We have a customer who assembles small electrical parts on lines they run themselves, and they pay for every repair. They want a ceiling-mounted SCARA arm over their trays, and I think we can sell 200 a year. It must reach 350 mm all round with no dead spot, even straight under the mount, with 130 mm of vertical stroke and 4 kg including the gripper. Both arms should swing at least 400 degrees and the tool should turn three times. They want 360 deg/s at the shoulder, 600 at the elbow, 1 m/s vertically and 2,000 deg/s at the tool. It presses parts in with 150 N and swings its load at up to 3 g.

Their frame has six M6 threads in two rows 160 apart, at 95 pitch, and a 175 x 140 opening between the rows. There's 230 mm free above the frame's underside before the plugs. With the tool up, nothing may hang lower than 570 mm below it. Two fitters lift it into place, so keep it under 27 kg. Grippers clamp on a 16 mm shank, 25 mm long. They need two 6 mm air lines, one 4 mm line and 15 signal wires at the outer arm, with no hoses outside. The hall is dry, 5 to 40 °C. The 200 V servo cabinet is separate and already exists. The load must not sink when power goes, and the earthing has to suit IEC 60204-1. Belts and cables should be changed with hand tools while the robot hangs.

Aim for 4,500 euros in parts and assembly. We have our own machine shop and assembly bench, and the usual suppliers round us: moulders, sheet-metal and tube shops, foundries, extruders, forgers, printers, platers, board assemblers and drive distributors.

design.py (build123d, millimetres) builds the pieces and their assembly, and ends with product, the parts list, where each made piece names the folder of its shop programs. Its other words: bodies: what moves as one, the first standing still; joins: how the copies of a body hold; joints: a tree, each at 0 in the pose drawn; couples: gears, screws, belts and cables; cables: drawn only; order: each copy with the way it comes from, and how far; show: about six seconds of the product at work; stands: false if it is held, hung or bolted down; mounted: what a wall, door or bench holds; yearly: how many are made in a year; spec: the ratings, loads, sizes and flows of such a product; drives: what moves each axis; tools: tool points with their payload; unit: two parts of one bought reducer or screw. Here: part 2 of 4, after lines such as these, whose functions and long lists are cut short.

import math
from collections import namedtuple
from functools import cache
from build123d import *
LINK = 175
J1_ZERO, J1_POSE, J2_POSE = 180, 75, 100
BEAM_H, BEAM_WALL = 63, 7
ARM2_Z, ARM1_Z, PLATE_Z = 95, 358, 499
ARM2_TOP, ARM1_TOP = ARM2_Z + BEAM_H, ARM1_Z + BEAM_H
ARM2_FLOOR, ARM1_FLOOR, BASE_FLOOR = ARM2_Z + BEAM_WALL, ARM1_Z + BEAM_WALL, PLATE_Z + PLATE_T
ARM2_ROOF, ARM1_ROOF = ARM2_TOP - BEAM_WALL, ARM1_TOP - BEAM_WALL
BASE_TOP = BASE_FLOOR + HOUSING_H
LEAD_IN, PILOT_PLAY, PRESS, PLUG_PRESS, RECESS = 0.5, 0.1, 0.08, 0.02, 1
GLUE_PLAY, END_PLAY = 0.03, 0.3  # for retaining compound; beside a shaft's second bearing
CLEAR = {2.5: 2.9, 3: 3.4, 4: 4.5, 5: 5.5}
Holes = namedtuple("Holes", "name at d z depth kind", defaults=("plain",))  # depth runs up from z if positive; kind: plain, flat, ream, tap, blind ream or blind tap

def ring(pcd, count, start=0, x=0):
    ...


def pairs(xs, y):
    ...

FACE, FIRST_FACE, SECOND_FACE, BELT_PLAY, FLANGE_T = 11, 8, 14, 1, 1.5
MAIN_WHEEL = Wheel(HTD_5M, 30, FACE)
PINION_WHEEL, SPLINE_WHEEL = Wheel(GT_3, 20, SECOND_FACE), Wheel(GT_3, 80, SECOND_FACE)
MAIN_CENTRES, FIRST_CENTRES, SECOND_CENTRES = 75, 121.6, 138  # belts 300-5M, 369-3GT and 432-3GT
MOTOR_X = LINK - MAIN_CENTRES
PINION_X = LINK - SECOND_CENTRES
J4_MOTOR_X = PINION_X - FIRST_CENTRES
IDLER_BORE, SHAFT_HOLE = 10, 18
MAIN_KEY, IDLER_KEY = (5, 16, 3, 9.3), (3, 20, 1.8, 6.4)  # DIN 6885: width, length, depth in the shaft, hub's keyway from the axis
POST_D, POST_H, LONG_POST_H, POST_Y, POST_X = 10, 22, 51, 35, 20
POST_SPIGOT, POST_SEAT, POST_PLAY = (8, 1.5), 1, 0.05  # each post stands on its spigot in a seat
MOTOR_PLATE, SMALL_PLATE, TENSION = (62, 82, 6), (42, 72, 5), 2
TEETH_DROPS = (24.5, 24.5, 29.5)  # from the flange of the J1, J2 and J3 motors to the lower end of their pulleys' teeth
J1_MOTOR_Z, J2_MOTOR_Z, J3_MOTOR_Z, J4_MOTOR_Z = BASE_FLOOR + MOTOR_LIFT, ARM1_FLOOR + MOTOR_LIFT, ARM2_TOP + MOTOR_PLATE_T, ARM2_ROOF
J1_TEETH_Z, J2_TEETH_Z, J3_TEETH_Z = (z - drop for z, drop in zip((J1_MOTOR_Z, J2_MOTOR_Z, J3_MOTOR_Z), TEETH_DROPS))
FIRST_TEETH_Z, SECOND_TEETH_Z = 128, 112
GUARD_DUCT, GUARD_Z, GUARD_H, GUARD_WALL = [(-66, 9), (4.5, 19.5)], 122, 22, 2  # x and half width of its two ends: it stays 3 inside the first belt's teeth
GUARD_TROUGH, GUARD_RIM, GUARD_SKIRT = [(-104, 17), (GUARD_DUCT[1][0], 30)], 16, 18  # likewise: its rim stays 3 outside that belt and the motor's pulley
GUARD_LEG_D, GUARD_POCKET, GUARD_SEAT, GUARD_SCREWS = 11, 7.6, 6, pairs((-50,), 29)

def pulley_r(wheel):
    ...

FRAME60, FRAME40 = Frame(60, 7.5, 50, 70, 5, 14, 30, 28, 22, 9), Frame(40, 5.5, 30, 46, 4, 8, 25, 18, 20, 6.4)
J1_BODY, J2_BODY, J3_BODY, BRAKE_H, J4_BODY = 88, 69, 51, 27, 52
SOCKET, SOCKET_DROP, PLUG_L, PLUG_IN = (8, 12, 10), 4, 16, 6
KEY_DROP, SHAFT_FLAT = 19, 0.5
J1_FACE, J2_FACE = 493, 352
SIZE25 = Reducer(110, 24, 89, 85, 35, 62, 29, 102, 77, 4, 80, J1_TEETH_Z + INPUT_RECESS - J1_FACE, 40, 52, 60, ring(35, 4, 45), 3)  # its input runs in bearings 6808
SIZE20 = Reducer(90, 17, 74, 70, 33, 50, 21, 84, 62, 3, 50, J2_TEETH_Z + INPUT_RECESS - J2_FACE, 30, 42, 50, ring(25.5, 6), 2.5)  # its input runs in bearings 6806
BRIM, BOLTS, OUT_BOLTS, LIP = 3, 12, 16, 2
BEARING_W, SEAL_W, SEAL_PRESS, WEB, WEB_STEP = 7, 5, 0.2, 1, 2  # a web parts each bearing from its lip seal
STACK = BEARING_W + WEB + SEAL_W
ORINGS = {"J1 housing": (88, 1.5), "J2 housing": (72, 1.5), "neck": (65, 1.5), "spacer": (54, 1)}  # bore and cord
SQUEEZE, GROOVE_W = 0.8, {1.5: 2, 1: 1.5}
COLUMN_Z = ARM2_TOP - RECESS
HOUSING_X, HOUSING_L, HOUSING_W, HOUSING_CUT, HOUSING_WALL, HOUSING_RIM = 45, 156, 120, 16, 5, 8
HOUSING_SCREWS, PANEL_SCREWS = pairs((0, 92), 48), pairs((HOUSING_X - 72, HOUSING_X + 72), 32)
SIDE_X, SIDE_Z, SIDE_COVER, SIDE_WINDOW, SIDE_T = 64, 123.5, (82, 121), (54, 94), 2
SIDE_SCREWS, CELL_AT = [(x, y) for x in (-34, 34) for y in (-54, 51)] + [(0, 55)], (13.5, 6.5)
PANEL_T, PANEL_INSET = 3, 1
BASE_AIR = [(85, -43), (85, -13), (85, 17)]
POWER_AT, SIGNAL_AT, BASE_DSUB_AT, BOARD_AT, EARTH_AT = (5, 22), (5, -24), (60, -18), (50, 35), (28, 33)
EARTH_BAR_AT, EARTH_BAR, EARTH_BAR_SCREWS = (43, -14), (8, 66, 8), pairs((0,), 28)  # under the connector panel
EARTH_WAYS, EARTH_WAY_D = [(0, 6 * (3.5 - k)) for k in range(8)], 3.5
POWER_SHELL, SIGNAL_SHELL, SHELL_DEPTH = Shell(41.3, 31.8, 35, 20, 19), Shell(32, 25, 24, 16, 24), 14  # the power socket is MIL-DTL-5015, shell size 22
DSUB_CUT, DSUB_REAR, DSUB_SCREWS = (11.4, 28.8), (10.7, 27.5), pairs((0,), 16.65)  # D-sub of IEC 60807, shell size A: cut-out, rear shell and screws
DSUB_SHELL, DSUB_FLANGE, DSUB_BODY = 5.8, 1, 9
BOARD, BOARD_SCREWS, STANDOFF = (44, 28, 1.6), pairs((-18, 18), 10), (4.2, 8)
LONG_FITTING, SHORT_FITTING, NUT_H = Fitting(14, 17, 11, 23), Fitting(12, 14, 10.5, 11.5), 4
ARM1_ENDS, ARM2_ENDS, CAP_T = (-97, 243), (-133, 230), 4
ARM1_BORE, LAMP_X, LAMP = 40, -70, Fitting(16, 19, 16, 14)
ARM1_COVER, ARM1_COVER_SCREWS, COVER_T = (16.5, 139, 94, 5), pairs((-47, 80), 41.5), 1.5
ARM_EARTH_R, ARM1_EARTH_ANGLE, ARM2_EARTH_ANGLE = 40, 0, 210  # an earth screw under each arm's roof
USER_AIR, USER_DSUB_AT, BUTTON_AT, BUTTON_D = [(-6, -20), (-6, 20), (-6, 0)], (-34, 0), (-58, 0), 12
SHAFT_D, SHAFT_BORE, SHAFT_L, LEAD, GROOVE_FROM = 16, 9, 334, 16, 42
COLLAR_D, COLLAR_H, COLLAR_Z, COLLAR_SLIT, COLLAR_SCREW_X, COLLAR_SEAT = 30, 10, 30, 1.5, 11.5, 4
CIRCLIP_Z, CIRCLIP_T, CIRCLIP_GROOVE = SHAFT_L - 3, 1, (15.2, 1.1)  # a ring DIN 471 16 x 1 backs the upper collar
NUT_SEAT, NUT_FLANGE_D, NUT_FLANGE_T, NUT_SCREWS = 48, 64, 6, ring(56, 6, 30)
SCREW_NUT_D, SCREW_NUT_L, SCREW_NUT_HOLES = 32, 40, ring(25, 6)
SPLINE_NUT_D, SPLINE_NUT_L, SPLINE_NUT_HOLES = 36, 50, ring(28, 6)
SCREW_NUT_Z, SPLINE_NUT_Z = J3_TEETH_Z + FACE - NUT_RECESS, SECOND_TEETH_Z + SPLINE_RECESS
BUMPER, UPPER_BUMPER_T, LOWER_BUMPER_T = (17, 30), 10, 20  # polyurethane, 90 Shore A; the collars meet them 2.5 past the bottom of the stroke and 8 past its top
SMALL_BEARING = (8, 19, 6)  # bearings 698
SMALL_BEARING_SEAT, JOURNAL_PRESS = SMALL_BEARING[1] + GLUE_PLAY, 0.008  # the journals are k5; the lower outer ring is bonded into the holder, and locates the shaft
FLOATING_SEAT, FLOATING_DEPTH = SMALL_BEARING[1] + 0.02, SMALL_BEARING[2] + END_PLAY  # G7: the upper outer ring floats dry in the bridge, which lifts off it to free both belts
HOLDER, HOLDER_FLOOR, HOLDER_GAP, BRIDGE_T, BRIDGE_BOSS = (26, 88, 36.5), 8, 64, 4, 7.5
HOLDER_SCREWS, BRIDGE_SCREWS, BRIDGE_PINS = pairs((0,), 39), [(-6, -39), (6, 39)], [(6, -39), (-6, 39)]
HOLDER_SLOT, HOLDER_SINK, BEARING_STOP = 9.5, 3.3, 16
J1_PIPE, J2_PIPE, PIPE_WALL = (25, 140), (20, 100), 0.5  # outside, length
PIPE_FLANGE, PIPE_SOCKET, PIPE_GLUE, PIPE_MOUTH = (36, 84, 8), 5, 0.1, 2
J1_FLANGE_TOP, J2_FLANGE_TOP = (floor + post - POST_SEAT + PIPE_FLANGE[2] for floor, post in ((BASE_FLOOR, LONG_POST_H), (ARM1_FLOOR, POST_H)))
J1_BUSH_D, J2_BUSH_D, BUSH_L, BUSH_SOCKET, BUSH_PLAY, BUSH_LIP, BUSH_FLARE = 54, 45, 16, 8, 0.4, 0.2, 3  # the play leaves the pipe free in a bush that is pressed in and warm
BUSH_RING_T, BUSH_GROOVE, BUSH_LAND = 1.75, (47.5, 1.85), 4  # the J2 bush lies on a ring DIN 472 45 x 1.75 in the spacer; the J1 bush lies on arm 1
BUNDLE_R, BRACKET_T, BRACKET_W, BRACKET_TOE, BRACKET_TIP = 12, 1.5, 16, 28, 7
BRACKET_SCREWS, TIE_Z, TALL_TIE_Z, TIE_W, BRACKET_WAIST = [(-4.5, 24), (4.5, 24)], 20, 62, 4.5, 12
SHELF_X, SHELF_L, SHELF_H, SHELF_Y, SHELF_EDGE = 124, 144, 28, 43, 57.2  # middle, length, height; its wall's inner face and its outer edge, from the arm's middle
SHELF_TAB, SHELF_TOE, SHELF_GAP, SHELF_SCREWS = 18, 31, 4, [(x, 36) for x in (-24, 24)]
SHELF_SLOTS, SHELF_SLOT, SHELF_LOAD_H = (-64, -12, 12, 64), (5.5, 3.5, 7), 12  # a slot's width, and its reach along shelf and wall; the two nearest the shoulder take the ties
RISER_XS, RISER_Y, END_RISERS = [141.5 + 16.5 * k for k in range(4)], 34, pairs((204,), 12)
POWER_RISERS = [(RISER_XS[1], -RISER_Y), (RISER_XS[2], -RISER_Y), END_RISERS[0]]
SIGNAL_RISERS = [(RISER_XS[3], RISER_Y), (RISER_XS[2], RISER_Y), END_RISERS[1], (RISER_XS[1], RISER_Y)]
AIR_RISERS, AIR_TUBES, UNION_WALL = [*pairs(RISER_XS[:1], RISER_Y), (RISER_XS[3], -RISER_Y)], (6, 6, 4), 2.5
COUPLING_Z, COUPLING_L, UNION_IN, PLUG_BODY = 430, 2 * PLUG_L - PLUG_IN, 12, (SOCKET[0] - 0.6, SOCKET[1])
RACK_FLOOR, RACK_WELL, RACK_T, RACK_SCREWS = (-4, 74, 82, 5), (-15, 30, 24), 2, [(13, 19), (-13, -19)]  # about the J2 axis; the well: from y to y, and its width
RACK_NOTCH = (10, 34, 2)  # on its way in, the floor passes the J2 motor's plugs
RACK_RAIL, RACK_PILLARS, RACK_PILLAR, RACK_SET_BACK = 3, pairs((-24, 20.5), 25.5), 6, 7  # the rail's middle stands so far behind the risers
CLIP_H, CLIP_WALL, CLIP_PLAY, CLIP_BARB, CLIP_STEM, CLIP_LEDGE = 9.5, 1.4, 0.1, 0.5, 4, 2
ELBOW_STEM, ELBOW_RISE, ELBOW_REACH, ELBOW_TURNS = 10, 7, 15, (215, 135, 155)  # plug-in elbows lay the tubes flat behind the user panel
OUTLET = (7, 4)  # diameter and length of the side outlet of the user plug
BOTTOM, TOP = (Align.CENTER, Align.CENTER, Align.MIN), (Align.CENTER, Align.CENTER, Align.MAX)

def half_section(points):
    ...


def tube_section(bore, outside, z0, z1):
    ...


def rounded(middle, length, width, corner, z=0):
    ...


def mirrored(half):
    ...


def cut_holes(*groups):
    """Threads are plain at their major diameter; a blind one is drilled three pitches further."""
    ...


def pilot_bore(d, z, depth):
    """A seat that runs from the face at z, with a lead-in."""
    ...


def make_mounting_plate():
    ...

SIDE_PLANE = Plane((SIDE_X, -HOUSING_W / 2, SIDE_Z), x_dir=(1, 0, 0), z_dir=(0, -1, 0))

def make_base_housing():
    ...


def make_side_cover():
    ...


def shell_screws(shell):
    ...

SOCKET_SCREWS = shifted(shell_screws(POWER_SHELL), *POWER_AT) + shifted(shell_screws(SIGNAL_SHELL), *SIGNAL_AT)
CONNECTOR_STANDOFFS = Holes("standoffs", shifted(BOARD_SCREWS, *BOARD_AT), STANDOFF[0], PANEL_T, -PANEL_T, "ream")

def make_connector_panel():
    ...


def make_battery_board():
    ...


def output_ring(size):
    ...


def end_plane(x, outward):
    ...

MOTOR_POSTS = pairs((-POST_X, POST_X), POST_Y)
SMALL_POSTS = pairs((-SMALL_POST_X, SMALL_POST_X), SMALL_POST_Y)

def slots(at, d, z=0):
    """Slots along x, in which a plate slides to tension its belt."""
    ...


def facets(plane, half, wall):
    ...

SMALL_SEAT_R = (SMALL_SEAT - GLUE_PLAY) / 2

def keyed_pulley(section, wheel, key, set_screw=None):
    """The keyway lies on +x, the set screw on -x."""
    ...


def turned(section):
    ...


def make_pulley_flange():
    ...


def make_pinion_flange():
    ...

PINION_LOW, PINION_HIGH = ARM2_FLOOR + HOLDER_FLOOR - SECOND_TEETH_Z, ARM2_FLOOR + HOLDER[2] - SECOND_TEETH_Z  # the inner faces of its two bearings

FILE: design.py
PINION_JOURNAL, PINION_SEAT, PINION_COLLAR = (SMALL_BEARING[0] + JOURNAL_PRESS) / 2, (IDLER_BORE - GLUE_PLAY) / 2, 11.5 / 2
IDLER_KEY_Z = (FIRST_TEETH_Z + FIRST_FACE - SECOND_TEETH_Z) / 2  # one key drives the pinion from the idler
PINION_SHAFT = [
    (0, PINION_LOW - SMALL_BEARING[2]), (PINION_JOURNAL, PINION_LOW - SMALL_BEARING[2], LEAD_IN), (PINION_JOURNAL, PINION_LOW), (PINION_COLLAR, PINION_LOW), (PINION_COLLAR, 0), (PINION_SEAT, 0),
    (PINION_SEAT, PINION_HIGH, 0.3), (PINION_JOURNAL, PINION_HIGH), (PINION_JOURNAL, PINION_HIGH + SMALL_BEARING[2], LEAD_IN), (0, PINION_HIGH + SMALL_BEARING[2]),
]
PINION_PULLEY = [  # it stands on the shaft's collar, which its recess takes in
    (PINION_COLLAR + 0.25, -FLANGE_T), (SMALL_SEAT_R, -FLANGE_T, 0.3), (SMALL_SEAT_R, 0), (pulley_r(PINION_WHEEL), 0), (pulley_r(PINION_WHEEL), SECOND_FACE),
    (IDLER_BORE / 2, SECOND_FACE, 0.3), (IDLER_BORE / 2, 0, 0.3), (PINION_COLLAR + 0.25, 0),
]


def key_outline(key, shaft, z):
    """A parallel key's seat, at its depth under the +x side of a shaft."""
    with BuildSketch(Plane((shaft / 2 - key[2], 0, z), x_dir=(0, 0, 1), z_dir=(1, 0, 0))) as outline:
        SlotOverall(key[1], key[0])
    return outline.sketch


def make_pinion_pulley():
    return keyed_pulley(PINION_PULLEY, PINION_WHEEL, IDLER_KEY)


def make_pinion_shaft():
    with BuildPart() as shaft:
        revolve(half_section(PINION_SHAFT), Axis.Z)
        extrude(key_outline(IDLER_KEY, IDLER_BORE, IDLER_KEY_Z), IDLER_KEY[0], mode=Mode.SUBTRACT)
    return shaft.part


HOLDER_TOP_HOLES = [Holes("bridge screws", BRIDGE_SCREWS, 4, HOLDER[2], -10, "blind tap"), Holes("bridge dowels", BRIDGE_PINS, 3, HOLDER[2], -6, "blind ream")]
HOLDER_LOW_HOLES = Holes("tension screws", HOLDER_SCREWS, 4, 0, 11, "blind tap")
BRIDGE_HOLES = [Holes("screws", BRIDGE_SCREWS, CLEAR[4], 0, BRIDGE_T), Holes("dowels", BRIDGE_PINS, 3.02, 0, BRIDGE_T, "ream")]


def make_pinion_holder():
    with BuildPart() as holder:
        Box(*HOLDER, align=BOTTOM)
        with Locations((0, 0, HOLDER_FLOOR)):
            Box(HOLDER[0], HOLDER_GAP, HOLDER[2], align=BOTTOM, mode=Mode.SUBTRACT)
        revolve(pilot_bore(SMALL_BEARING_SEAT, HOLDER_FLOOR, -SMALL_BEARING[2]), Axis.Z, mode=Mode.SUBTRACT)
        cut_holes(Holes("bearing stop", [(0, 0)], BEARING_STOP, 0, HOLDER_FLOOR), *HOLDER_TOP_HOLES, HOLDER_LOW_HOLES)
    return holder.part


def make_pinion_bridge():
    with BuildPart() as bridge:
        Box(*HOLDER[:2], BRIDGE_T, align=BOTTOM)
        Box(HOLDER[0], HOLDER[0], BRIDGE_BOSS, align=BOTTOM)
        revolve(pilot_bore(FLOATING_SEAT, 0, FLOATING_DEPTH), Axis.Z, mode=Mode.SUBTRACT)
        cut_holes(Holes("bearing stop", [(0, 0)], BEARING_STOP, 0, BRIDGE_BOSS), *BRIDGE_HOLES)
    return bridge.part


def motor_holes(frame, size):
    return Holes("motor screws", ring(frame.pcd, 4, 45), frame.screw, size[2], -size[2], "tap")


def motor_plate(frame, size, posts):
    """Takes a servo motor's standard pilot and bolt circle: 50 and 70 for the 60 mm frame, 30 and 46 for the 40 mm frame."""
    with BuildPart() as plate:
        extrude(rounded(0, *size[:2], 3), size[2])
        extrude(slots(posts, CLEAR[4]), size[2], mode=Mode.SUBTRACT)
        cut_holes(Holes("pilot", [(0, 0)], frame.pilot + 0.4, 0, size[2]), motor_holes(frame, size))
    return plate.part


def make_motor_plate():
    return motor_plate(FRAME60, MOTOR_PLATE, MOTOR_POSTS)


def make_j4_motor_plate():
    return motor_plate(FRAME40, SMALL_PLATE, SMALL_POSTS)


GUARD_LEG_H = ARM2_ROOF - GUARD_Z


def make_belt_guard():
    """A duct leads the lines through the loop of the first J4 belt; a trough round that belt and a skirt keep their service loops from both belts."""
    (rear, narrow), (front, wide) = GUARD_TROUGH
    with BuildPart() as guard:
        with BuildSketch() as trough:
            Polygon(*mirrored(GUARD_TROUGH), align=None)
            fillet(trough.vertices().group_by(Axis.X)[0], 10)
        extrude(amount=GUARD_RIM)
        with BuildSketch(Plane.XY.offset(GUARD_WALL)) as room:
            Polygon(*mirrored([(rear + GUARD_WALL, narrow - GUARD_WALL), (front + GUARD_WALL, wide - GUARD_WALL)]), align=None)
            fillet(room.vertices().group_by(Axis.X)[0], 10 - GUARD_WALL)
        extrude(amount=GUARD_RIM, mode=Mode.SUBTRACT)
        extrude(facets(Plane.XY, GUARD_DUCT, 0), GUARD_H, dir=(0, 0, 1))
        extrude(facets(Plane.XY, GUARD_DUCT, GUARD_WALL), GUARD_H, dir=(0, 0, 1), mode=Mode.SUBTRACT)
        ends = guard.faces().sort_by(Axis.Z)
        fillet(ends[0].inner_wires()[0].edges() + ends[-1].inner_wires()[0].edges(), GUARD_WALL / 2)
        with Locations((front - GUARD_WALL / 2, 0, GUARD_WALL)):
            Box(GUARD_WALL, 2 * (wide - 1), GUARD_SKIRT + GUARD_WALL, align=TOP)
        with Locations(*GUARD_SCREWS):
            Cylinder(GUARD_LEG_D / 2, GUARD_LEG_H, align=BOTTOM)
        with Locations(*[(x, y - math.copysign(GUARD_LEG_D / 2, y)) for x, y in GUARD_SCREWS]):
            Box(GUARD_LEG_D - 2, GUARD_WALL * 2, GUARD_RIM, align=BOTTOM)
        cut_holes(Holes("screw heads", GUARD_SCREWS, GUARD_POCKET, 0, GUARD_LEG_H - GUARD_SEAT), Holes("screws", GUARD_SCREWS, CLEAR[3], 0, GUARD_LEG_H))
    return guard.part


# ================================================================ tool shaft fittings
COLLAR = [(SHAFT_D / 2, 0, 0.3), (COLLAR_D / 2, 0, LEAD_IN), (COLLAR_D / 2, COLLAR_H, LEAD_IN), (SHAFT_D / 2, COLLAR_H, 0.3)]
COLLAR_PLANE = Plane((COLLAR_SCREW_X, 0, COLLAR_H / 2), x_dir=(1, 0, 0), z_dir=(0, 1, 0))
COLLAR_HOLES = [Holes("head", [(0, 0)], 7.5, COLLAR_SEAT, COLLAR_D / 2, "flat"), Holes("shank", [(0, 0)], CLEAR[4], COLLAR_SEAT, -COLLAR_SEAT), Holes("thread", [(0, 0)], 4, 0, -12.5, "tap")]


def make_stop_collar():
    with BuildPart() as collar:
        revolve(half_section(COLLAR), Axis.Z)
        Box(COLLAR_D, COLLAR_SLIT, COLLAR_H, align=(Align.MIN, Align.CENTER, Align.MIN), mode=Mode.SUBTRACT)
        with Locations(COLLAR_PLANE):
            cut_holes(*COLLAR_HOLES)
    return collar.part


def sleeve(bore, outside, z0, z1):
    with BuildPart() as piece:
        revolve(tube_section(bore, outside, z0, z1), Axis.Z)
    return piece.part


def make_upper_bumper():
    return sleeve(*BUMPER, 0, UPPER_BUMPER_T)


def make_lower_bumper():
    return sleeve(*BUMPER, 0, LOWER_BUMPER_T)


# ================================================================ harness guides
def pipe_bore(pipe):
    return pipe[0] - 2 * PIPE_WALL


def pipe_section(pipe):
    bore, r, length = pipe_bore(pipe) / 2, pipe[0] / 2, pipe[1]
    return [(bore, -length, PIPE_WALL / 2), (r, -length), (r, 0), (bore, 0, PIPE_WALL / 2)]


def make_j1_cable_pipe():
    return turned(pipe_section(J1_PIPE))


def make_j2_cable_pipe():
    return turned(pipe_section(J2_PIPE))


PIPE_FLANGE_HOLES = [
    Holes("post seats", pairs((0,), POST_Y), POST_D, 0, POST_SEAT, "flat"),
    Holes("post screws", pairs((0,), POST_Y), CLEAR[4], 0, PIPE_FLANGE[2]),
    Holes("harness bracket", BRACKET_SCREWS, 3, 0, PIPE_FLANGE[2], "tap"),
]
J2_FLANGE_HOLES = [*PIPE_FLANGE_HOLES, Holes("coupling rack", RACK_SCREWS, 3, 0, PIPE_FLANGE[2], "tap")]


def pipe_flange(pipe, holes):
    """Two posts centre it on the joint's axis; the pipe is bonded into its underside, below a rounded mouth."""
    with BuildPart() as flange:
        Box(*PIPE_FLANGE, align=BOTTOM)
        cut_holes(Holes("mouth", [(0, 0)], pipe_bore(pipe), 0, PIPE_FLANGE[2]))
        fillet(flange.edges().filter_by(GeomType.CIRCLE).sort_by(Axis.Z)[-1], PIPE_MOUTH)
        revolve(pilot_bore(pipe[0] + PIPE_GLUE, 0, PIPE_SOCKET), Axis.Z, mode=Mode.SUBTRACT)
        cut_holes(*holes)
    return flange.part


def make_j1_pipe_flange():
    return pipe_flange(J1_PIPE, PIPE_FLANGE_HOLES)


def make_j2_pipe_flange():
    return pipe_flange(J2_PIPE, J2_FLANGE_HOLES)


def bush_section(seat, pipe):
    """Turns with the joint's output: it centres the pipe's free end in the wave generator, and its lip and flared mouth keep the harness off the pipe's edge."""
    r, socket, bore, floor = (seat + PRESS) / 2, (pipe[0] + BUSH_PLAY) / 2, pipe_bore(pipe) / 2 - BUSH_LIP, BUSH_L - BUSH_SOCKET
    return [(bore + BUSH_FLARE, 0, 1), (r, 0, 0.3), (r, BUSH_L, 0.3), (socket, BUSH_L, 1), (socket, floor), (bore, floor), (bore, 2 * BUSH_FLARE, 1)]


def make_j1_pipe_bush():
    return turned(bush_section(J1_BUSH_D, J1_PIPE))


def make_j2_pipe_bush():
    return turned(bush_section(J2_BUSH_D, J2_PIPE))


def harness_bracket(tie_z):
    """An angle whose leg stands beside the harness, with a waist for the tie; the origin is on the harness's axis."""
    t, top = BRACKET_T, tie_z + BRACKET_TIP
    with BuildPart() as bracket:
        with BuildSketch(Plane.YZ) as angle:
            Polygon((BUNDLE_R, 0), (BRACKET_TOE, 0), (BRACKET_TOE, t), (BUNDLE_R + t, t), (BUNDLE_R + t, top), (BUNDLE_R, top), align=None)
            for x, y, radius in ((BUNDLE_R, 0, 2 * t), (BUNDLE_R + t, t, t)):
                fillet(angle.vertices().sort_by_distance((x, y, 0))[0], radius)
        extrude(amount=BRACKET_W / 2, both=True)
        with Locations(*[(side * BRACKET_W / 2, BUNDLE_R, tie_z) for side in (-1, 1)]):
            Box(BRACKET_W - BRACKET_WAIST, 4 * t, TIE_W + 0.5, mode=Mode.SUBTRACT)
        cut_holes(Holes("screws", BRACKET_SCREWS, CLEAR[3], 0, t))
    return bracket.part


def make_harness_bracket():
    return harness_bracket(TIE_Z)


def make_tall_harness_bracket():
    return harness_bracket(TALL_TIE_Z)


def make_harness_shelf():
    """A Z section that stands on two tabs; the ties pass through slots in its upper bend. The origin is in the middle of the arm's floor."""
    t, wall, (width, along, down) = BRACKET_T, SHELF_Y + BRACKET_T, SHELF_SLOT
    with BuildPart() as shelf:
        with BuildSketch(Plane.YZ) as section:
            Polygon((SHELF_TOE, 0), (wall, 0), (wall, SHELF_H - t), (SHELF_EDGE, SHELF_H - t), (SHELF_EDGE, SHELF_H), (SHELF_Y, SHELF_H), (SHELF_Y, t), (SHELF_TOE, t), align=None)
            for y, z, radius in ((wall, 0, 2 * t), (SHELF_Y, t, t), (SHELF_Y, SHELF_H, 2 * t), (wall, SHELF_H - t, t)):
                fillet(section.vertices().sort_by_distance((y, z, 0))[0], radius)
        extrude(amount=SHELF_L / 2, both=True)
        with BuildSketch():
            Rectangle(SHELF_L, 2 * SHELF_EDGE)
            with Locations(*SHELF_SCREWS):
                Rectangle(SHELF_TAB, SHELF_H, mode=Mode.SUBTRACT)
        extrude(amount=SHELF_GAP, mode=Mode.SUBTRACT)
        with Locations(*[(x, SHELF_Y + along, SHELF_H) for x in SHELF_SLOTS]):
            Box(width, 2 * along, down, align=(Align.CENTER, Align.MAX, Align.MAX), mode=Mode.SUBTRACT)
        cut_holes(Holes("screws", SHELF_SCREWS, CLEAR[3], 0, t))
    return shelf.part


def clip_place(riser):
    """On the J2 axis's frame; the clip opens toward +y, away from the rail."""
    return Pos(riser[0] - LINK, riser[1]) * Rot(0, 0, -90 if riser in END_RISERS else 0 if riser[1] > 0 else 180)


@cache
def rack_clip(tube=0):
    """Two jaws snap round a plug, or round the union of such a tube, which stands on a forked ledge; z = 0 is the ledge's top."""
    depth, width = (tube + 2 * UNION_WALL,) * 2 if tube else PLUG_BODY
    throat, grow = width / 2 - CLIP_BARB, CLIP_PLAY + CLIP_WALL
    lip = math.sqrt((width / 2 + CLIP_PLAY) ** 2 - throat**2) if tube else depth / 2 + CLIP_PLAY
    with BuildPart() as clip:
        with BuildSketch():
            with Locations((0, -RACK_SET_BACK)):
                Rectangle(CLIP_STEM, RACK_SET_BACK, align=(Align.CENTER, Align.MIN))
            for size, mode in ((grow, Mode.ADD), (CLIP_PLAY, Mode.SUBTRACT)):
                if tube:
                    Circle(width / 2 + size, mode=mode)
                else:
                    RectangleRounded(width + 2 * size, depth + 2 * size, size, mode=mode)
            Polygon(*[(-x, y) for y, x in mirrored([(0, throat), (lip + 0.4, throat), (lip + 8.4, throat + 6)])], align=None, mode=Mode.SUBTRACT)
        extrude(amount=CLIP_H, dir=(0, 0, 1))
        with BuildSketch(Plane.XY.offset(-CLIP_LEDGE)):
            with Locations((0, -RACK_SET_BACK)):
                Rectangle(width - 2 * CLIP_BARB, RACK_SET_BACK + 1, align=(Align.CENTER, Align.MIN))
            SlotCenterPoint((0, 2), (0, 0), (tube or 5) + 0.8, mode=Mode.SUBTRACT)
        extrude(amount=CLIP_LEDGE)
    return clip.part


def make_coupling_rack():
    """Lies on the J2 pipe flange: its floor guards the belt and the input pulley between the shelves, and its rail carries a clip for each plug and union."""
    (y0, y1, well), level = RACK_WELL, COUPLING_Z - J2_FLANGE_TOP
    first, last, side = RISER_XS[0] - LINK - RACK_SET_BACK, END_RISERS[0][0] - LINK - RACK_SET_BACK, RISER_Y - RACK_SET_BACK
    with BuildPart() as rack:
        with BuildSketch():
            add(rounded(*RACK_FLOOR))
            with Locations((0, (y0 + y1) / 2)):
                RectangleRounded(well, y1 - y0, 3, mode=Mode.SUBTRACT)
            add(rounded(RACK_FLOOR[0] - RACK_FLOOR[1] / 2, *RACK_NOTCH), mode=Mode.SUBTRACT)
        extrude(amount=RACK_T)
        with Locations(*RACK_PILLARS):
            Cylinder(RACK_PILLAR / 2, level + CLIP_H, align=BOTTOM)
        with BuildSketch(Plane.XY.offset(level - CLIP_LEDGE)):
            for grow, mode in ((RACK_RAIL / 2, Mode.ADD), (-RACK_RAIL / 2, Mode.SUBTRACT)):
                Polygon(*mirrored([(first, side + grow), (last + grow, side + grow)]), align=None, mode=mode)
        extrude(amount=CLIP_LEDGE + CLIP_H, dir=(0, 0, 1))
        for riser, tube in [*zip(AIR_RISERS, AIR_TUBES), *[(riser, 0) for riser in POWER_RISERS + SIGNAL_RISERS]]:
            add(Pos(0, 0, level) * clip_place(riser) * rack_clip(tube))
        cut_holes(Holes("screws", RACK_SCREWS, CLEAR[3], 0, RACK_T), Holes("pipe screws", pairs((0,), POST_Y), 9, 0, RACK_T))
    return rack.part


# ================================================================ bought: reducers (z = 0 is the brim's outer face)
def flexspline(size):
    cup = size.gear_d / 2
    with BuildPart() as hat:
        revolve(half_section([(cup - 0.6, -0.5), (size.split / 2 - 9, -0.5), (size.split / 2 - 9, 0), (size.d / 2, 0, 0.3), (size.d / 2, -BRIM), (size.split / 2, -BRIM), (size.split / 2, -1.1),
                              (cup, -1.1), (cup, 3 - size.height), (cup - 0.6, 3 - size.height)]), Axis.Z)
        cut_holes(Holes("screws", ring(size.pcd, BOLTS, 15), CLEAR[size.screw], 0, -BRIM))
    return hat.part


def roller_track(size, r):
    middle = -(size.ring_h + BRIM) / 2
    return [(r, middle - 2.5), (r + 2.5, middle), (r, middle + 2.5)]


def outer_race(size, holes):
    r = size.split / 2
    with BuildPart() as race:
        revolve(half_section([(size.d / 2, -BRIM, 0.3), (size.d / 2, -size.ring_h, LEAD_IN), (r, -size.ring_h), *roller_track(size, r), (r, -BRIM)]), Axis.Z)
        cut_holes(holes)
    return race.part


def inner_race(size):
    r, bore = size.split / 2 - 0.1, size.gear_d / 2 + 1.5
    return turned([(bore, -BRIM), (bore, 0.5 - size.ring_h), (r, 0.5 - size.ring_h), *roller_track(size, r), (r, -BRIM)])


def spline_holes(size):
    return Holes("output screws", output_ring(size), size.screw, -size.height, 10, "tap")


def circular_spline(size):
    bore, outside = size.gear_d / 2 + 0.2, size.out_d / 2
    with BuildPart() as spline:
        revolve(half_section([(bore, -size.height), (outside, -size.height, 0.3), (outside, 0.5 - size.ring_h), (bore, 0.5 - size.ring_h)]), Axis.Z)
        cut_holes(spline_holes(size))
    return spline.part


def generator_holes(size):
    return Holes("pulley screws", size.inputs, size.input_screw, size.top, -9, "tap")


def wave_generator(size):
    journal, shoulder, cam, low = size.journal / 2, size.journal / 2 + 2, size.gear_d / 2 - 0.7, -size.height
    with BuildPart() as shaft:
        revolve(half_section([(size.bore / 2, low - STACK - 2), (journal, low - STACK - 2, 1), (journal, low), (shoulder, low), (shoulder, low + 3), (cam, low + 3), (cam, low + 11),
                              (shoulder, low + 11), (shoulder, 0), (journal, 0), (journal, size.top, LEAD_IN), (size.bore / 2, size.top)]), Axis.Z)
        cut_holes(generator_holes(size))
    return shaft.part


J1_RACE_HOLES = Holes("screws", ring(SIZE25.pcd, BOLTS, 15), 4, -BRIM, -14, "tap")
J2_RACE_HOLES = Holes("screws", ring(SIZE20.pcd, BOLTS, 15), CLEAR[3], -BRIM, BRIM - SIZE20.ring_h)


def bearing_ring(bore, outside, width):
    return turned([(bore / 2, 0, 0.3), (outside / 2, 0, 0.3), (outside / 2, width, 0.3), (bore / 2, width, 0.3)])


def small_bearing_ring(outer):
    bore, outside, width = SMALL_BEARING
    r, rim = (PINION_COLLAR + 0.05, outside / 2) if outer else (PINION_COLLAR, bore / 2)
    track = [(r, width / 2 + 0.7), (r - 0.4, width / 2 + 0.3), (r - 0.4, width / 2 - 0.3), (r, width / 2 - 0.7)]
    return turned([(rim, 0, 0.3), (rim, width, 0.3), (r, width, 0.3), *track, (r, 0, 0.3)])


def lip_seal(size):
    rim, lip = (size.seat + SEAL_PRESS) / 2, size.journal / 2
    return turned([(rim, 0, 0.3), (rim, SEAL_W, 0.4), (rim - 1.2, SEAL_W), (rim - 1.2, 1.2), (lip + 2, 1.2), (lip + 1.5, 4), (lip - 0.1, 3.2), (lip + 1, 0)])


def oring(name):
    bore, cord = ORINGS[name]
    with BuildPart() as seal:
        Torus((bore + cord) / 2, cord / 2)
    return seal.part


# ================================================================ bought: servo motors (z = 0 is the flange's face, the sockets are on the -x side)
def motor_outline(frame, z, inset=0):
    with BuildSketch(Plane.XY.offset(z)) as outline:
        Rectangle(frame.side - 2 * inset, frame.side - 2 * inset)
        with PolarLocations(frame.pcd / 2 + 4, 4, 45):
            SlotCenterToCenter(8, 2 * frame.screw + 1, mode=Mode.SUBTRACT)
    return outline.sketch


def socket_place(frame, top, side):
    """The mouth of a socket, which opens downward."""
    return -(frame.side + SOCKET[0]) / 2, side * frame.socket_y, top - SOCKET_DROP - SOCKET[2]


def plug_outline(grip=0):
    x, y = 3 + grip, 5 + grip
    with BuildSketch() as outline:
        Polygon((-x, -y), (x, -y), (x, y), (2 - x, y), (-x, y - 2), align=None)
    return outline.sketch


def add_socket(frame, top, side):
    place = socket_place(frame, top, side)
    with Locations((place[0] + 1, *place[1:])):
        Box(SOCKET[0] + 2, *SOCKET[1:], align=BOTTOM)
    extrude(Pos(*place) * plug_outline(), PLUG_IN, mode=Mode.SUBTRACT)


def stator(frame, length):
    with BuildPart() as case:
        extrude(rounded(0, frame.side, frame.side, 3), frame.flange)
        extrude(motor_outline(frame, frame.flange), length - frame.flange)
        Cylinder(frame.pilot / 2, 3, align=TOP)
        add_socket(frame, length, -1)
        cut_holes(
            Holes("screws", ring(frame.pcd, 4, 45), CLEAR[frame.screw], 0, frame.flange),
            Holes("bearings", [(0, 0)], frame.shaft + 0.1, -3, length + 3),
            Holes("air gap", [(0, 0)], frame.rotor + 1, 11.9, length - 21.8),
        )
    return case.part


def rotor(frame, length, tail=0):
    with BuildPart() as shaft:
        r, drum = frame.shaft / 2, frame.rotor / 2
        revolve(half_section([(0, -frame.reach), (r, -frame.reach, LEAD_IN), (r, 12), (drum, 12), (drum, length - 10), (r, length - 10), (r, length + tail + 6), (0, length + tail + 6)]), Axis.Z)
        if frame is FRAME60:
            extrude(key_outline(MAIN_KEY, frame.shaft, -KEY_DROP), MAIN_KEY[0], mode=Mode.SUBTRACT)
        else:
            with Locations((SHAFT_FLAT - r, 0, -4)):
                Box(2, frame.shaft, frame.reach, align=(Align.MAX, Align.CENTER, Align.MAX), mode=Mode.SUBTRACT)
    return shaft.part


def encoder(frame):
    with BuildPart() as cap:
        extrude(motor_outline(frame, 0, 0.5), frame.encoder)
        add_socket(frame, frame.encoder, 1)
        cut_holes(Holes("disc room", [(0, 0)], frame.rotor + 6, 0, frame.encoder - 8))
    return cap.part


def brake(frame):
    with BuildPart() as case:
        extrude(motor_outline(frame, 0), BRAKE_H)
        cut_holes(Holes("shaft", [(0, 0)], frame.shaft + 0.1, 0, BRAKE_H))
    return case.part


def plug():
    with BuildPart() as body:
        extrude(Pos(0, 0, PLUG_IN) * plug_outline(PLUG_PRESS), -PLUG_IN)
        Box(*PLUG_BODY, PLUG_L - PLUG_IN, align=TOP)
    return body.part


OUTLET_AT = Pos(0, PLUG_BODY[1] / 2, (PLUG_IN - PLUG_L) / 2) * Rot(-90, 0, 0)


def side_plug():
    with BuildPart() as body:
        add(plug())
        with Locations(OUTLET_AT):
            Cylinder(OUTLET[0] / 2, OUTLET[1], align=BOTTOM)
    return body.part


def inline_socket():
    with BuildPart() as body:
        Box(*SOCKET[:2], PLUG_L, align=BOTTOM)
        extrude(plug_outline(), PLUG_IN, mode=Mode.SUBTRACT)
    return body.part


def parallel_key(key, shaft):
    with BuildPart() as body:
        extrude(key_outline(key, shaft, 0), key[0])
    return body.part


def belt(wheel, other, centres):
    """A toothed belt round a pulley at the origin and one on +x."""
    def loop(grow):
        r0, r1 = pulley_r(wheel) + grow, pulley_r(other) + grow
        s = (r0 - r1) / centres
        c = math.sqrt(1 - s * s)
        a, b = (r0 * s, r0 * c), (centres + r1 * s, r1 * c)
        with BuildSketch() as outline:
            with BuildLine():
                ThreePointArc(a, (-r0, 0), (a[0], -a[1]))
                Line((a[0], -a[1]), (b[0], -b[1]))
                ThreePointArc((b[0], -b[1]), (centres + r1, 0), b)
                Line(b, a)
            make_face()
        return Pos(0, 0, BELT_PLAY) * outline.sketch

    width = wheel.face - 2 * BELT_PLAY
    with BuildPart() as band:
        extrude(loop(wheel.profile.back), width, dir=(0, 0, 1))
        extrude(loop(0), width, dir=(0, 0, 1), mode=Mode.SUBTRACT)
    return band.part


# ================================================================ bought: ball screw spline
SPLINE_GROOVES = ring(SHAFT_D + 0.6, 3, 60)
SCREW_NUT_TAPS = Holes("pulley screws", SCREW_NUT_HOLES, 4, 0, 9, "tap")
SPLINE_NUT_TAPS = Holes("pulley screws", SPLINE_NUT_HOLES, 4, 0, -9, "tap")

def tool_shaft():
    """The tool end is 16 with a 9 bore and a flat 1 deep; a right-handed ball groove crosses three spline grooves, and all run out of the top end, which enters the nuts."""
    with BuildPart() as groove:
        with BuildSketch(Plane.XZ):
            with Locations((SHAFT_D / 2 + 0.7, 0)):
                Circle(1.6)
        sweep(path=Helix(LEAD, LEAD, SHAFT_D / 2 + 0.7, mode=Mode.PRIVATE), is_frenet=True)
    with BuildPart() as shaft:
        revolve(half_section([(SHAFT_BORE / 2, 0, LEAD_IN), (SHAFT_D / 2, 0, LEAD_IN), (SHAFT_D / 2, SHAFT_L, LEAD_IN), (SHAFT_BORE / 2, SHAFT_L)]), Axis.Z)
        for z in range(GROOVE_FROM + LEAD // 2, SHAFT_L, LEAD):
            add(Pos(0, 0, z) * Rot(0, 0, 30) * groove.part, mode=Mode.SUBTRACT)
        revolve(tube_section(CIRCLIP_GROOVE[0], SHAFT_D + 2, CIRCLIP_Z, CIRCLIP_Z + CIRCLIP_GROOVE[1]), Axis.Z, mode=Mode.SUBTRACT)
        cut_holes(Holes("spline grooves", SPLINE_GROOVES, 2.6, GROOVE_FROM, SHAFT_L))
        with Locations((1 - SHAFT_D / 2, 0, 10)):
            Box(2, SHAFT_D, 10, align=(Align.MAX, Align.CENTER, Align.MIN), mode=Mode.SUBTRACT)
    return shaft.part


def nut_race(r, z):
    return [(r, z - 3), (r + 2, z - 1), (r + 2, z + 1), (r, z + 3)]


def nut_bearing(nut_d):
    """The flanged outer ring of a nut's own bearing; z = 0 bears on the arm, and the pilot points to -z."""
    r, seat = nut_d / 2 + 0.1, NUT_SEAT / 2
    with BuildPart() as outer:
        revolve(half_section([(r, -BEAM_WALL), (seat, -BEAM_WALL, LEAD_IN), (seat, 0), (NUT_FLANGE_D / 2, 0), (NUT_FLANGE_D / 2, NUT_FLANGE_T, 0.3), (seat - 2, NUT_FLANGE_T), (seat - 2, 13, LEAD_IN),
                              (r, 13), *reversed(nut_race(r, 3))]), Axis.Z)
        cut_holes(Holes("screws", NUT_SCREWS, CLEAR[4], 0, NUT_FLANGE_T))
    return outer.part


def screw_nut():
    r, bore = SCREW_NUT_D / 2, SHAFT_D / 2 + 0.05
    with BuildPart() as nut:
        revolve(half_section([(bore, 0), (r, 0, 0.3), *nut_race(r, ARM2_TOP + 3 - SCREW_NUT_Z), (r, SCREW_NUT_L, 0.3), (bore, SCREW_NUT_L)]), Axis.Z)
        cut_holes(SCREW_NUT_TAPS)
    return nut.part


def spline_nut():
    r, bore = SPLINE_NUT_D / 2, SHAFT_D / 2 + 0.05
    with BuildPart() as nut:
        revolve(half_section([(bore, -SPLINE_NUT_L), (r, -SPLINE_NUT_L, 0.3), *nut_race(r, ARM2_Z - 3 - SPLINE_NUT_Z), (r, 0, 0.3), (bore, 0)]), Axis.Z)
        with Locations(*SPLINE_GROOVES):
            Cylinder(1.25, SPLINE_NUT_L, align=TOP)
        cut_holes(SPLINE_NUT_TAPS)
    return nut.part


# ================================================================ bought: electrical and pneumatic fittings (z = 0 bears on the panel)
def round_socket(shell):
    r, height = shell.barrel / 2, shell.height
    with BuildPart() as socket:
        extrude(rounded(0, shell.flange, shell.flange, 3), 2.5)
        revolve(half_section([(0, -SHELL_DEPTH), (r, -SHELL_DEPTH, 1), (r, height, LEAD_IN), (r - 1.5, height), (r - 1.5, 6), (0, 6)]), Axis.Z)
        with Locations((r - 2, 0, 6)):
            Box(2, 2, height - 7, align=BOTTOM)
        with Locations(*[(x, y, 6) for x, y in ring(1.25 * r, shell.poles - 7, 15) + ring(0.625 * r, 6) + [(0, 0)]]):
            Box(1.2, 1.2, 7, align=BOTTOM)
        cut_holes(Holes("screws", shell_screws(shell), 3.2, 0, 2.5))
    return socket.part


DSUB_NUTS = Holes("riveted nuts", DSUB_SCREWS, 3, 0, -4.5, "tap")
BASE_LOCK, USER_LOCK = (DSUB_SHELL, DSUB_FLANGE + PANEL_T), (DSUB_SHELL - COVER_T, COVER_T + 4)  # heights of hexagon and stud: each lock ends level with the shell


def dsub(behind=False):
    """z = 0 is the flange's front; the kind that sits behind a panel has two riveted nuts and a keyed header."""
    with BuildPart() as socket:
        extrude(rounded(0, 12.5, 39.2, 1), -DSUB_FLANGE)
        with BuildSketch() as shell:
            Polygon((-4, -11.3), (4, -12.7), (4, 12.7), (-4, 11.3), align=None)
            fillet(shell.vertices(), 2)
        extrude(amount=DSUB_SHELL)
        Box(*DSUB_REAR, DSUB_FLANGE + DSUB_BODY, align=TOP)
        with Locations(*[(1.4, 2.75 * k - 9.6, DSUB_SHELL) for k in range(8)], *[(-1.4, 2.75 * k - 8.25, DSUB_SHELL) for k in range(7)]):
            Box(1, 1, 3, align=TOP, mode=Mode.SUBTRACT)
        if behind:
            with Locations(*DSUB_SCREWS):
                Cylinder(2.6, -DSUB_NUTS.depth, align=TOP)
            extrude(Pos(0, 0, -DSUB_FLANGE - DSUB_BODY) * plug_outline(), PLUG_IN, mode=Mode.SUBTRACT)
        cut_holes(DSUB_NUTS if behind else Holes("screw locks", DSUB_SCREWS, 3.2, 0, -DSUB_FLANGE))
    return socket.part


def screw_lock(height, stud):
    with BuildPart() as post:
        with BuildSketch():
            RegularPolygon(2.5, 6, major_radius=False)
        extrude(amount=height)
        Cylinder(1.5, stud, align=TOP)
        cut_holes(Holes("the plug's screw", [(0, 0)], 3, height, 1 - height))
    return post.part


def air_fitting(size, tube):
    """A push-in bulkhead union: its head stands on z = 0, its threaded barrel points to -z."""
    r = size.thread / 2
    with BuildPart() as union:
        with BuildSketch():
            RegularPolygon(size.flats / 2, 6, major_radius=False)
        extrude(amount=3.5)
        revolve(half_section([(0, -size.barrel), (r - 1.5, -size.barrel, LEAD_IN), (r - 1.5, 2 - size.barrel), (r, 2 - size.barrel, 1), (r, 0), (r + 0.5, 0), (r + 0.5, size.head - 2, 1),
                              (r - 1.5, size.head - 2), (r - 1.5, size.head, LEAD_IN), (0, size.head)]), Axis.Z)
        cut_holes(Holes("tube", [(0, 0)], tube, -size.barrel, size.barrel + size.head))
    return union.part


def air_union(tube):
    """Each tube is pushed in to a stop, past a toothed grip ring, which is not drawn"""
    r, bore = tube / 2 + UNION_WALL, tube / 2
    half = [(bore - 1, UNION_IN), (bore, UNION_IN), (bore, 0), (r - 1, 0, 0.3), (r - 1, 2), (r, 2, LEAD_IN)]
    return turned(half + [(x, COUPLING_L - z, *c) for x, z, *c in reversed(half)])


ELBOW_PORT = Pos(0, 0, ELBOW_RISE) * Rot(0, 90, 0)


def air_elbow(tube):
    """Its stem, which points to -z, is pushed into a bulkhead union, and swivels there; the tube enters from +x. Grip rings are not drawn"""
    r = tube / 2 + 2
    with BuildPart() as elbow:
        revolve(half_section([(0, -ELBOW_STEM), ((tube + PLUG_PRESS) / 2, -ELBOW_STEM, LEAD_IN), ((tube + PLUG_PRESS) / 2, 0), (r - 1, 0), (r - 1, ELBOW_RISE), (0, ELBOW_RISE)]), Axis.Z)
        add(ELBOW_PORT * turned([(0, -r), (r, -r, 1), (r, ELBOW_REACH - 2, LEAD_IN), (r - 1, ELBOW_REACH - 2), (r - 1, ELBOW_REACH, 0.3), (0, ELBOW_REACH)]))
        cut_holes(Holes("passage", [(0, 0)], tube - 2, -ELBOW_STEM, ELBOW_STEM + ELBOW_RISE))
        with Locations(ELBOW_PORT):
            cut_holes(Holes("tube", [(0, 0)], tube, ELBOW_REACH, -UNION_IN), Holes("passage", [(0, 0)], tube - 1.5, ELBOW_REACH, 1.5 - r - ELBOW_REACH))
    return elbow.part


def panel_nut(size):
    with BuildPart() as nut:
        with BuildSketch():
            RegularPolygon(size.flats / 2, 6, major_radius=False)
            Circle(size.thread / 2, mode=Mode.SUBTRACT)
        extrude(amount=NUT_H)
    return nut.part


def button():
    return turned([(0, -16), (4, -16), (4, -12), (BUTTON_D / 2, -12), (BUTTON_D / 2, 0), (7, 0), (7, 1.5, LEAD_IN), (4.5, 1.5), (4.5, 2.5, LEAD_IN), (0, 2.5)])


def lamp():
    with BuildPart() as body:
        with BuildSketch(Plane.XZ):
            with BuildLine():
                Polyline((15, 3), (15, 0), (LAMP.thread / 2, 0), (LAMP.thread / 2, -LAMP.barrel), (0, -LAMP.barrel), (0, LAMP.head))
                Spline((0, LAMP.head), (8, 12), (15, 3), tangents=((1, 0), (0.4, -1)))
            make_face()
        revolve(axis=Axis.Z)
    return body.part


CELL_D, CELL_L, CELL_LIFT, CELL_BAY = 14.3, 50.3, 13.2, 14.8  # the bay takes the largest AA cell of IEC 60086
CELL_DROP = 14  # the holder hangs below its screw, clear of the air tubes
CELL_INSERT = Holes("insert", [(0, -CELL_DROP)], 4, 0, 5.5, "tap")


def cell_holder():
    with BuildPart() as holder:
        Box(17.5, CELL_L + 6, CELL_LIFT + 2, align=BOTTOM)
        with Locations(Pos(0, 0, CELL_LIFT + (CELL_BAY - CELL_D) / 2) * Rot(90, 0, 0)):
            Cylinder(CELL_BAY / 2, CELL_L, mode=Mode.SUBTRACT)
        cut_holes(CELL_INSERT)
    return holder.part


def cell():
    return turned([(0, 0), (CELL_D / 2, 0, 0.4), (CELL_D / 2, CELL_L - 1.2, 0.4), (2.55, CELL_L - 1.2), (2.55, CELL_L), (0, CELL_L)])


LUG_T, LUG_L, LUG_R, LUG_BARREL = 0.8, 14, 2.2, (-8, 0, 9)


def earth_lug():
    with BuildPart() as lug:
        with BuildSketch():
            Circle(4)
            Rectangle(9, 4.5, align=(Align.MAX, Align.CENTER))
            Circle(2.15, mode=Mode.SUBTRACT)
        extrude(amount=LUG_T)
        with Locations(LUG_BARREL):
            Cylinder(LUG_R, LUG_BARREL[2], align=TOP)
    return lug.part


def straight_lug():
    with BuildPart() as lug:
        with BuildSketch():
            Circle(4)
            Rectangle(LUG_L, 3, align=(Align.MAX, Align.CENTER))
            Circle(2.15, mode=Mode.SUBTRACT)
        extrude(amount=LUG_T)
        with Locations(Pos(-LUG_L, 0, LUG_R + 0.1) * Rot(0, 90, 0)):
            Cylinder(LUG_R, 8, align=BOTTOM)
    return lug.part


EARTH_BAR_TAPS = Holes("fixing screws", EARTH_BAR_SCREWS, 4, 0, EARTH_BAR[2], "tap")


def earth_bar():
    """Each conductor has a cross hole of its own, with a clamp screw; the screws are drawn as one with the bar"""
    width, length, height = EARTH_BAR
    with BuildPart() as bar:
        Box(*EARTH_BAR, align=BOTTOM)
        with Locations(*[(x, y, height) for x, y in EARTH_WAYS]):
            Cylinder(2.5, 2.5, align=BOTTOM)
            with Locations((0, 0, 2.5)):
                Box(6, 0.8, 1, align=TOP, mode=Mode.SUBTRACT)
        with Locations(*[(x, y, height / 2) for x, y in EARTH_WAYS]):
            Cylinder(EARTH_WAY_D / 2, width, rotation=(0, 90, 0), mode=Mode.SUBTRACT)
        cut_holes(EARTH_BAR_TAPS)
    return bar.part


def shelf_tie():
    """Round the lines and the shelf under them, whose top is z = 0; it is drawn round the highest bundle"""
    with BuildPart() as tie:
        with BuildSketch(Plane.YZ):
            with Locations(((SHELF_Y + SHELF_EDGE) / 2, (SHELF_LOAD_H - BRACKET_T) / 2)):
                RectangleRounded(SHELF_EDGE - SHELF_Y + 2, SHELF_LOAD_H + BRACKET_T + 2, 1)
                Rectangle(SHELF_EDGE - SHELF_Y, SHELF_LOAD_H + BRACKET_T, mode=Mode.SUBTRACT)
        extrude(amount=TIE_W / 2, both=True)
        with Locations((0, SHELF_Y + 1.5, SHELF_LOAD_H + 0.5)):
            Box(TIE_W + 2, 4, 4, align=BOTTOM)
    return tie.part


def cable_tie(behind=0):
    """Pulled tight round the harness, the waist of a bracket and what lies behind it; it is drawn round the widest bundle"""
    back, half, reach = BUNDLE_R + BRACKET_T + behind, BRACKET_WAIST / 2 + behind / 10, 10
    def loop(grow):
        r = BUNDLE_R + grow
        with BuildSketch() as outline:
            Circle(r)
            Polygon(*[(-y, x) for x, y in mirrored([(r * 0.4, r * 0.91), (reach + 1.5, half + grow), (back + grow, half + grow)])], align=None)
        return outline.sketch

    with BuildPart() as tie:
        extrude(loop(1), TIE_W / 2, both=True)
        extrude(loop(0), TIE_W / 2, both=True, mode=Mode.SUBTRACT)
        with Locations((0, -BUNDLE_R - 2.5, 0)):
            Box(6, 4, TIE_W + 2)
    return tie.part


# ================================================================ bought: standard fasteners
@cache
def cap_screw(d, length):
    head, key = {2.5: (4.5, 2), 3: (5.5, 2.5), 4: (7, 3), 5: (8.5, 4)}[d]
    with BuildPart() as screw:
        revolve(half_section([(0, -length), (d / 2, -length, 0.12 * d), (d / 2, 0), (head / 2, 0), (head / 2, d, 0.1 * d), (0, d)]), Axis.Z)
        with BuildSketch(Plane.XY.offset(d)):
            RegularPolygon(key / 2, 6, major_radius=False)
        extrude(amount=-0.55 * d, mode=Mode.SUBTRACT)
    return screw.part


@cache
def button_screw(d, length):
    head, height, key = 1.9 * d, 0.55 * d, {3: 2, 4: 2.5, 5: 3}[d]
    with BuildPart() as screw:
        with BuildSketch(Plane.XZ):
            with BuildLine():
                Polyline((0.65 * key, height), (0, height), (0, -length), (0.38 * d, -length), (d / 2, 0.12 * d - length), (d / 2, 0), (head / 2, 0), (head / 2, 0.15 * height))
                RadiusArc((head / 2, 0.15 * height), (0.65 * key, height), -1.1 * d)
            make_face()
        revolve(axis=Axis.Z)
        with BuildSketch(Plane.XY.offset(height)):
            RegularPolygon(key / 2, 6, major_radius=False)
        extrude(amount=-0.6 * height, mode=Mode.SUBTRACT)
    return screw.part


def set_screw(d, length):
    with BuildPart() as screw:
        revolve(half_section([(0, -length), (d / 2, -length, 0.12 * d), (d / 2, 0), (0, 0)]), Axis.Z)
        with BuildSketch():
            RegularPolygon(d / 4, 6, major_radius=False)
        extrude(amount=-0.4 * length, mode=Mode.SUBTRACT)
    return screw.part


def dowel(d, length):
    return turned([(0, 0), (d / 2, 0, 0.1 * d), (d / 2, length, 0.1 * d), (0, length)])


WASHER_T, MOTOR_WASHER_T, SMALL_WASHER_T = 0.8, 1, 0.5


def serrated_washer():
    """Its teeth, which cut through the anodising, are drawn flat"""
    with BuildPart() as washer:
        with BuildSketch():
            Circle(4)
            Circle(2.15, mode=Mode.SUBTRACT)
            with PolarLocations(4, 11):
                Rectangle(2, 0.5, mode=Mode.SUBTRACT)
        extrude(amount=SMALL_WASHER_T)
    return washer.part


def circlip():
    r = CIRCLIP_GROOVE[0] / 2
    with BuildPart() as clip:
        with BuildSketch():
            with Locations((-0.5, 0)):
                Circle(r + 1.7)
            with Locations((r + 1, 0)):
                RectangleRounded(5.4, 9, 1.5)
                Rectangle(8, 2, mode=Mode.SUBTRACT)
            Circle(r, mode=Mode.SUBTRACT)
            with Locations(*pairs((r + 1.7,), 2.75)):
                Circle(0.85, mode=Mode.SUBTRACT)
        extrude(amount=CIRCLIP_T)
    return clip.part


def bore_circlip():
    r = BUSH_GROOVE[0] / 2
    with BuildPart() as clip:
        with BuildSketch():
            Circle(r)
            with Locations((1, 0)):
                Circle(r - 3.3, mode=Mode.SUBTRACT)
            with Locations((r - 4, 0)):
                RectangleRounded(6.2, 16, 1.5)
                Rectangle(12, 6, mode=Mode.SUBTRACT)
            Circle(r, mode=Mode.INTERSECT)
            with Locations(*pairs((r - 4.6,), 5.5)):
                Circle(1.25, mode=Mode.SUBTRACT)
        extrude(amount=BUSH_RING_T)
    return clip.part


# ================================================================ where things stand
BASE = Location()
ARM1 = Rot(0, 0, J1_ZERO + J1_POSE)
ELBOW = ARM1 * Pos(LINK, 0)
ARM2 = ELBOW * Rot(0, 0, J2_POSE)
TOOL = ARM2 * Pos(LINK, 0)
FLIP, HALF_TURN, QUARTER_TURN = Rot(180, 0, 0), Rot(0, 0, 180), Rot(0, 0, 90)


def at(frame, z, x=0, y=0):
    return frame * Pos(x, y, z)


def each(frame, points, z, turn=BASE):
    return [frame * Pos(x, y, z) * turn for x, y in points]


REDUCERS = [(at(BASE, J1_FACE), SIZE25), (at(ELBOW, J2_FACE), SIZE20)]
J1_GEAR, J2_GEAR = (place for place, size in REDUCERS)
J1_BEARINGS, J2_BEARINGS = ([at(place, z) for z in (0, -size.height - BEARING_W)] for place, size in REDUCERS)
J1_SEALS, J2_SEALS = ([at(place, STACK) * FLIP, at(place, -size.height - STACK - END_PLAY)] for place, size in REDUCERS)
INPUT_PULLEYS = [at(BASE, J1_TEETH_Z), at(ELBOW, J2_TEETH_Z)]
MOTORS = [at(BASE, J1_MOTOR_Z, MAIN_CENTRES), at(ARM1, J2_MOTOR_Z, MOTOR_X) * HALF_TURN, at(ARM2, J3_MOTOR_Z, MOTOR_X)]
J1_MOTOR, J2_MOTOR, J3_MOTOR = MOTORS
J4_MOTOR = at(ARM2, J4_MOTOR_Z, J4_MOTOR_X) * HALF_TURN
MOTOR_PULLEYS = [at(motor, -drop) for motor, drop in zip(MOTORS, TEETH_DROPS)]
J4_PULLEY_AT, PINION = at(J4_MOTOR, FIRST_TEETH_Z - J4_MOTOR_Z), at(ARM2, SECOND_TEETH_Z, PINION_X)
HOLDER_AT = at(ARM2, ARM2_FLOOR, PINION_X)
MOTOR_SIZES = [(J1_MOTOR, FRAME60, J1_BODY, 0), (J2_MOTOR, FRAME60, J2_BODY, 0), (J3_MOTOR, FRAME60, J3_BODY, BRAKE_H), (J4_MOTOR, FRAME40, J4_BODY, BRAKE_H)]
POWER_PLUGS = [motor * Pos(*socket_place(frame, body, -1)) for motor, frame, body, extra in MOTOR_SIZES]
ENCODER_PLUGS = [motor * Pos(*socket_place(frame, body + extra + frame.encoder, 1)) for motor, frame, body, extra in MOTOR_SIZES]
PIPES = [at(BASE, J1_FLANGE_TOP), at(ELBOW, J2_FLANGE_TOP)]
BRACKETS = [PIPES[0], at(ARM1, ARM1_ROOF) * Rot(0, 0, -90) * FLIP, PIPES[1], at(ARM2, COLUMN_Z)]
TIES = [at(bracket, z) for bracket, z in zip(BRACKETS, (TALL_TIE_Z, TIE_Z) * 2)]
POWER_COUPLINGS, SIGNAL_COUPLINGS = ([at(ELBOW, COUPLING_Z + PLUG_L - PLUG_IN) * clip_place(riser) * QUARTER_TURN for riser in risers] for risers in (POWER_RISERS, SIGNAL_RISERS))
SHELVES = [at(ARM1, ARM1_FLOOR, SHELF_X) * turn for turn in (BASE, HALF_TURN)]
SHELF_TIES = [at(shelf, SHELF_H, side * x) for shelf, side in zip(SHELVES, (1, -1)) for x in SHELF_SLOTS[:2]]
CAPS = [at(frame, z) * end_plane(x, way).location for frame, z, ends in ((ARM1, ARM1_Z, ARM1_ENDS), (ARM2, ARM2_Z, ARM2_ENDS)) for x, way in zip(ends, (-1, 1))]
COLLARS = [at(TOOL, z) for z in (COLLAR_Z, CIRCLIP_Z - COLLAR_H)]
SIDE = at(BASE, BASE_FLOOR) * SIDE_PLANE.location
CELL_HOLDER = at(SIDE, 0, CELL_AT[0], CELL_AT[1] - CELL_DROP) * FLIP
PANEL_TOP, USER_FACE = BASE_TOP + PANEL_T, ARM2_Z - COVER_T
BOARD_PLACE = at(BASE, PANEL_TOP - STANDOFF[1], *BOARD_AT) * FLIP
BASE_DSUB, USER_DSUB = at(BASE, PANEL_TOP + DSUB_FLANGE, *BASE_DSUB_AT), at(ARM2, ARM2_Z, *USER_DSUB_AT) * FLIP
USER_PLUG, USER_BACK = at(USER_DSUB, -DSUB_FLANGE - DSUB_BODY), USER_FACE + SHORT_FITTING.barrel
ELBOWS = [at(ARM2, USER_BACK, *spot) * Rot(0, 0, turn) for spot, turn in zip(USER_AIR, ELBOW_TURNS)]
EARTH_BAR_PLACE = at(BASE, BASE_TOP, *EARTH_BAR_AT) * FLIP
ARM_EARTHS = [at(frame * Rot(0, 0, angle), z, ARM_EARTH_R) * FLIP for frame, angle, z in ((ARM1, ARM1_EARTH_ANGLE, ARM1_ROOF), (ARM2, ARM2_EARTH_ANGLE, ARM2_ROOF))]
BASE_LUG, ARM1_LUG, ARM2_LUG = at(BASE, BASE_FLOOR, *EARTH_AT), at(ARM_EARTHS[0], SMALL_WASHER_T) * HALF_TURN, at(ARM_EARTHS[1], SMALL_WASHER_T)
RADIAL = Rot(0, -90, 0)


def oring_z(name):
    return SQUEEZE * ORINGS[name][1] / 2


if __name__ == "__main__":
    main_belt, pulley_flange, pinion_flange = belt(MAIN_WHEEL, MAIN_WHEEL, MAIN_CENTRES), make_pulley_flange(), make_pinion_flange()
    washer, m5_washer, small_washer = sleeve(4.3, 9, 0, WASHER_T), sleeve(5.3, 10, 0, MOTOR_WASHER_T), sleeve(4.3, 8, 0, SMALL_WASHER_T)
    motor_plug, harness_socket, encoder60, m3_washer = plug(), inline_socket(), encoder(FRAME60), sleeve(3.2, 7, 0, SMALL_WASHER_T)
    assembly = Compound(children=[
        # base
        at(BASE, PLATE_Z) * make_mounting_plate(),  # Mounting plate-1
        at(BASE, BASE_FLOOR) * make_base_housing(),  # Base housing-1
        *each(BASE, HOUSING_SCREWS, BASE_FLOOR + HOUSING_RIM) * cap_screw(5, 16),  # Housing screw
        SIDE * make_side_cover(),  # Side cover-1
        *each(SIDE, SIDE_SCREWS, SIDE_T) * button_screw(4, 8),  # Side cover screw
        at(SIDE, SIDE_T, *CELL_AT) * button_screw(4, 6),  # Cell holder screw-1
        CELL_HOLDER * cell_holder(),  # Cell holder-1
        at(CELL_HOLDER, CELL_LIFT, 0, CELL_L / 2) * Rot(90, 0, 0) * cell(),  # Encoder cell-1
        at(BASE, BASE_TOP) * make_connector_panel(),  # Connector panel-1
        *each(BASE, PANEL_SCREWS, PANEL_TOP) * button_screw(4, 8),  # Connector panel screw
        at(BASE, PANEL_TOP, *POWER_AT) * round_socket(POWER_SHELL),  # Power socket-1
        at(BASE, PANEL_TOP, *SIGNAL_AT) * round_socket(SIGNAL_SHELL),  # Signal socket-1
        *each(BASE, SOCKET_SCREWS, PANEL_TOP + 2.5) * button_screw(3, 6),  # Socket screw
        BASE_DSUB * dsub(),  # Base user socket-1
        *each(BASE_DSUB, DSUB_SCREWS, 0) * screw_lock(*BASE_LOCK),  # Base screw lock
        *each(BASE, BASE_AIR[:2], BASE_TOP, FLIP) * air_fitting(LONG_FITTING, 6),  # Base air fitting 6
        *each(BASE, BASE_AIR[2:], BASE_TOP, FLIP) * air_fitting(LONG_FITTING, 4),  # Base air fitting 4
        *each(BASE, BASE_AIR, PANEL_TOP) * panel_nut(LONG_FITTING),  # Base fitting nut
        *each(BASE, CONNECTOR_STANDOFFS.at, PANEL_TOP, FLIP) * sleeve(3, STANDOFF[0], 0, STANDOFF[1]),  # Standoff
        BOARD_PLACE * make_battery_board(),  # Battery board-1
        *each(BOARD_PLACE, BOARD_SCREWS, BOARD[2]) * button_screw(3, 6),  # Board screw
        *[BASE_LUG, ARM1_LUG] * earth_lug(),  # Earth lug
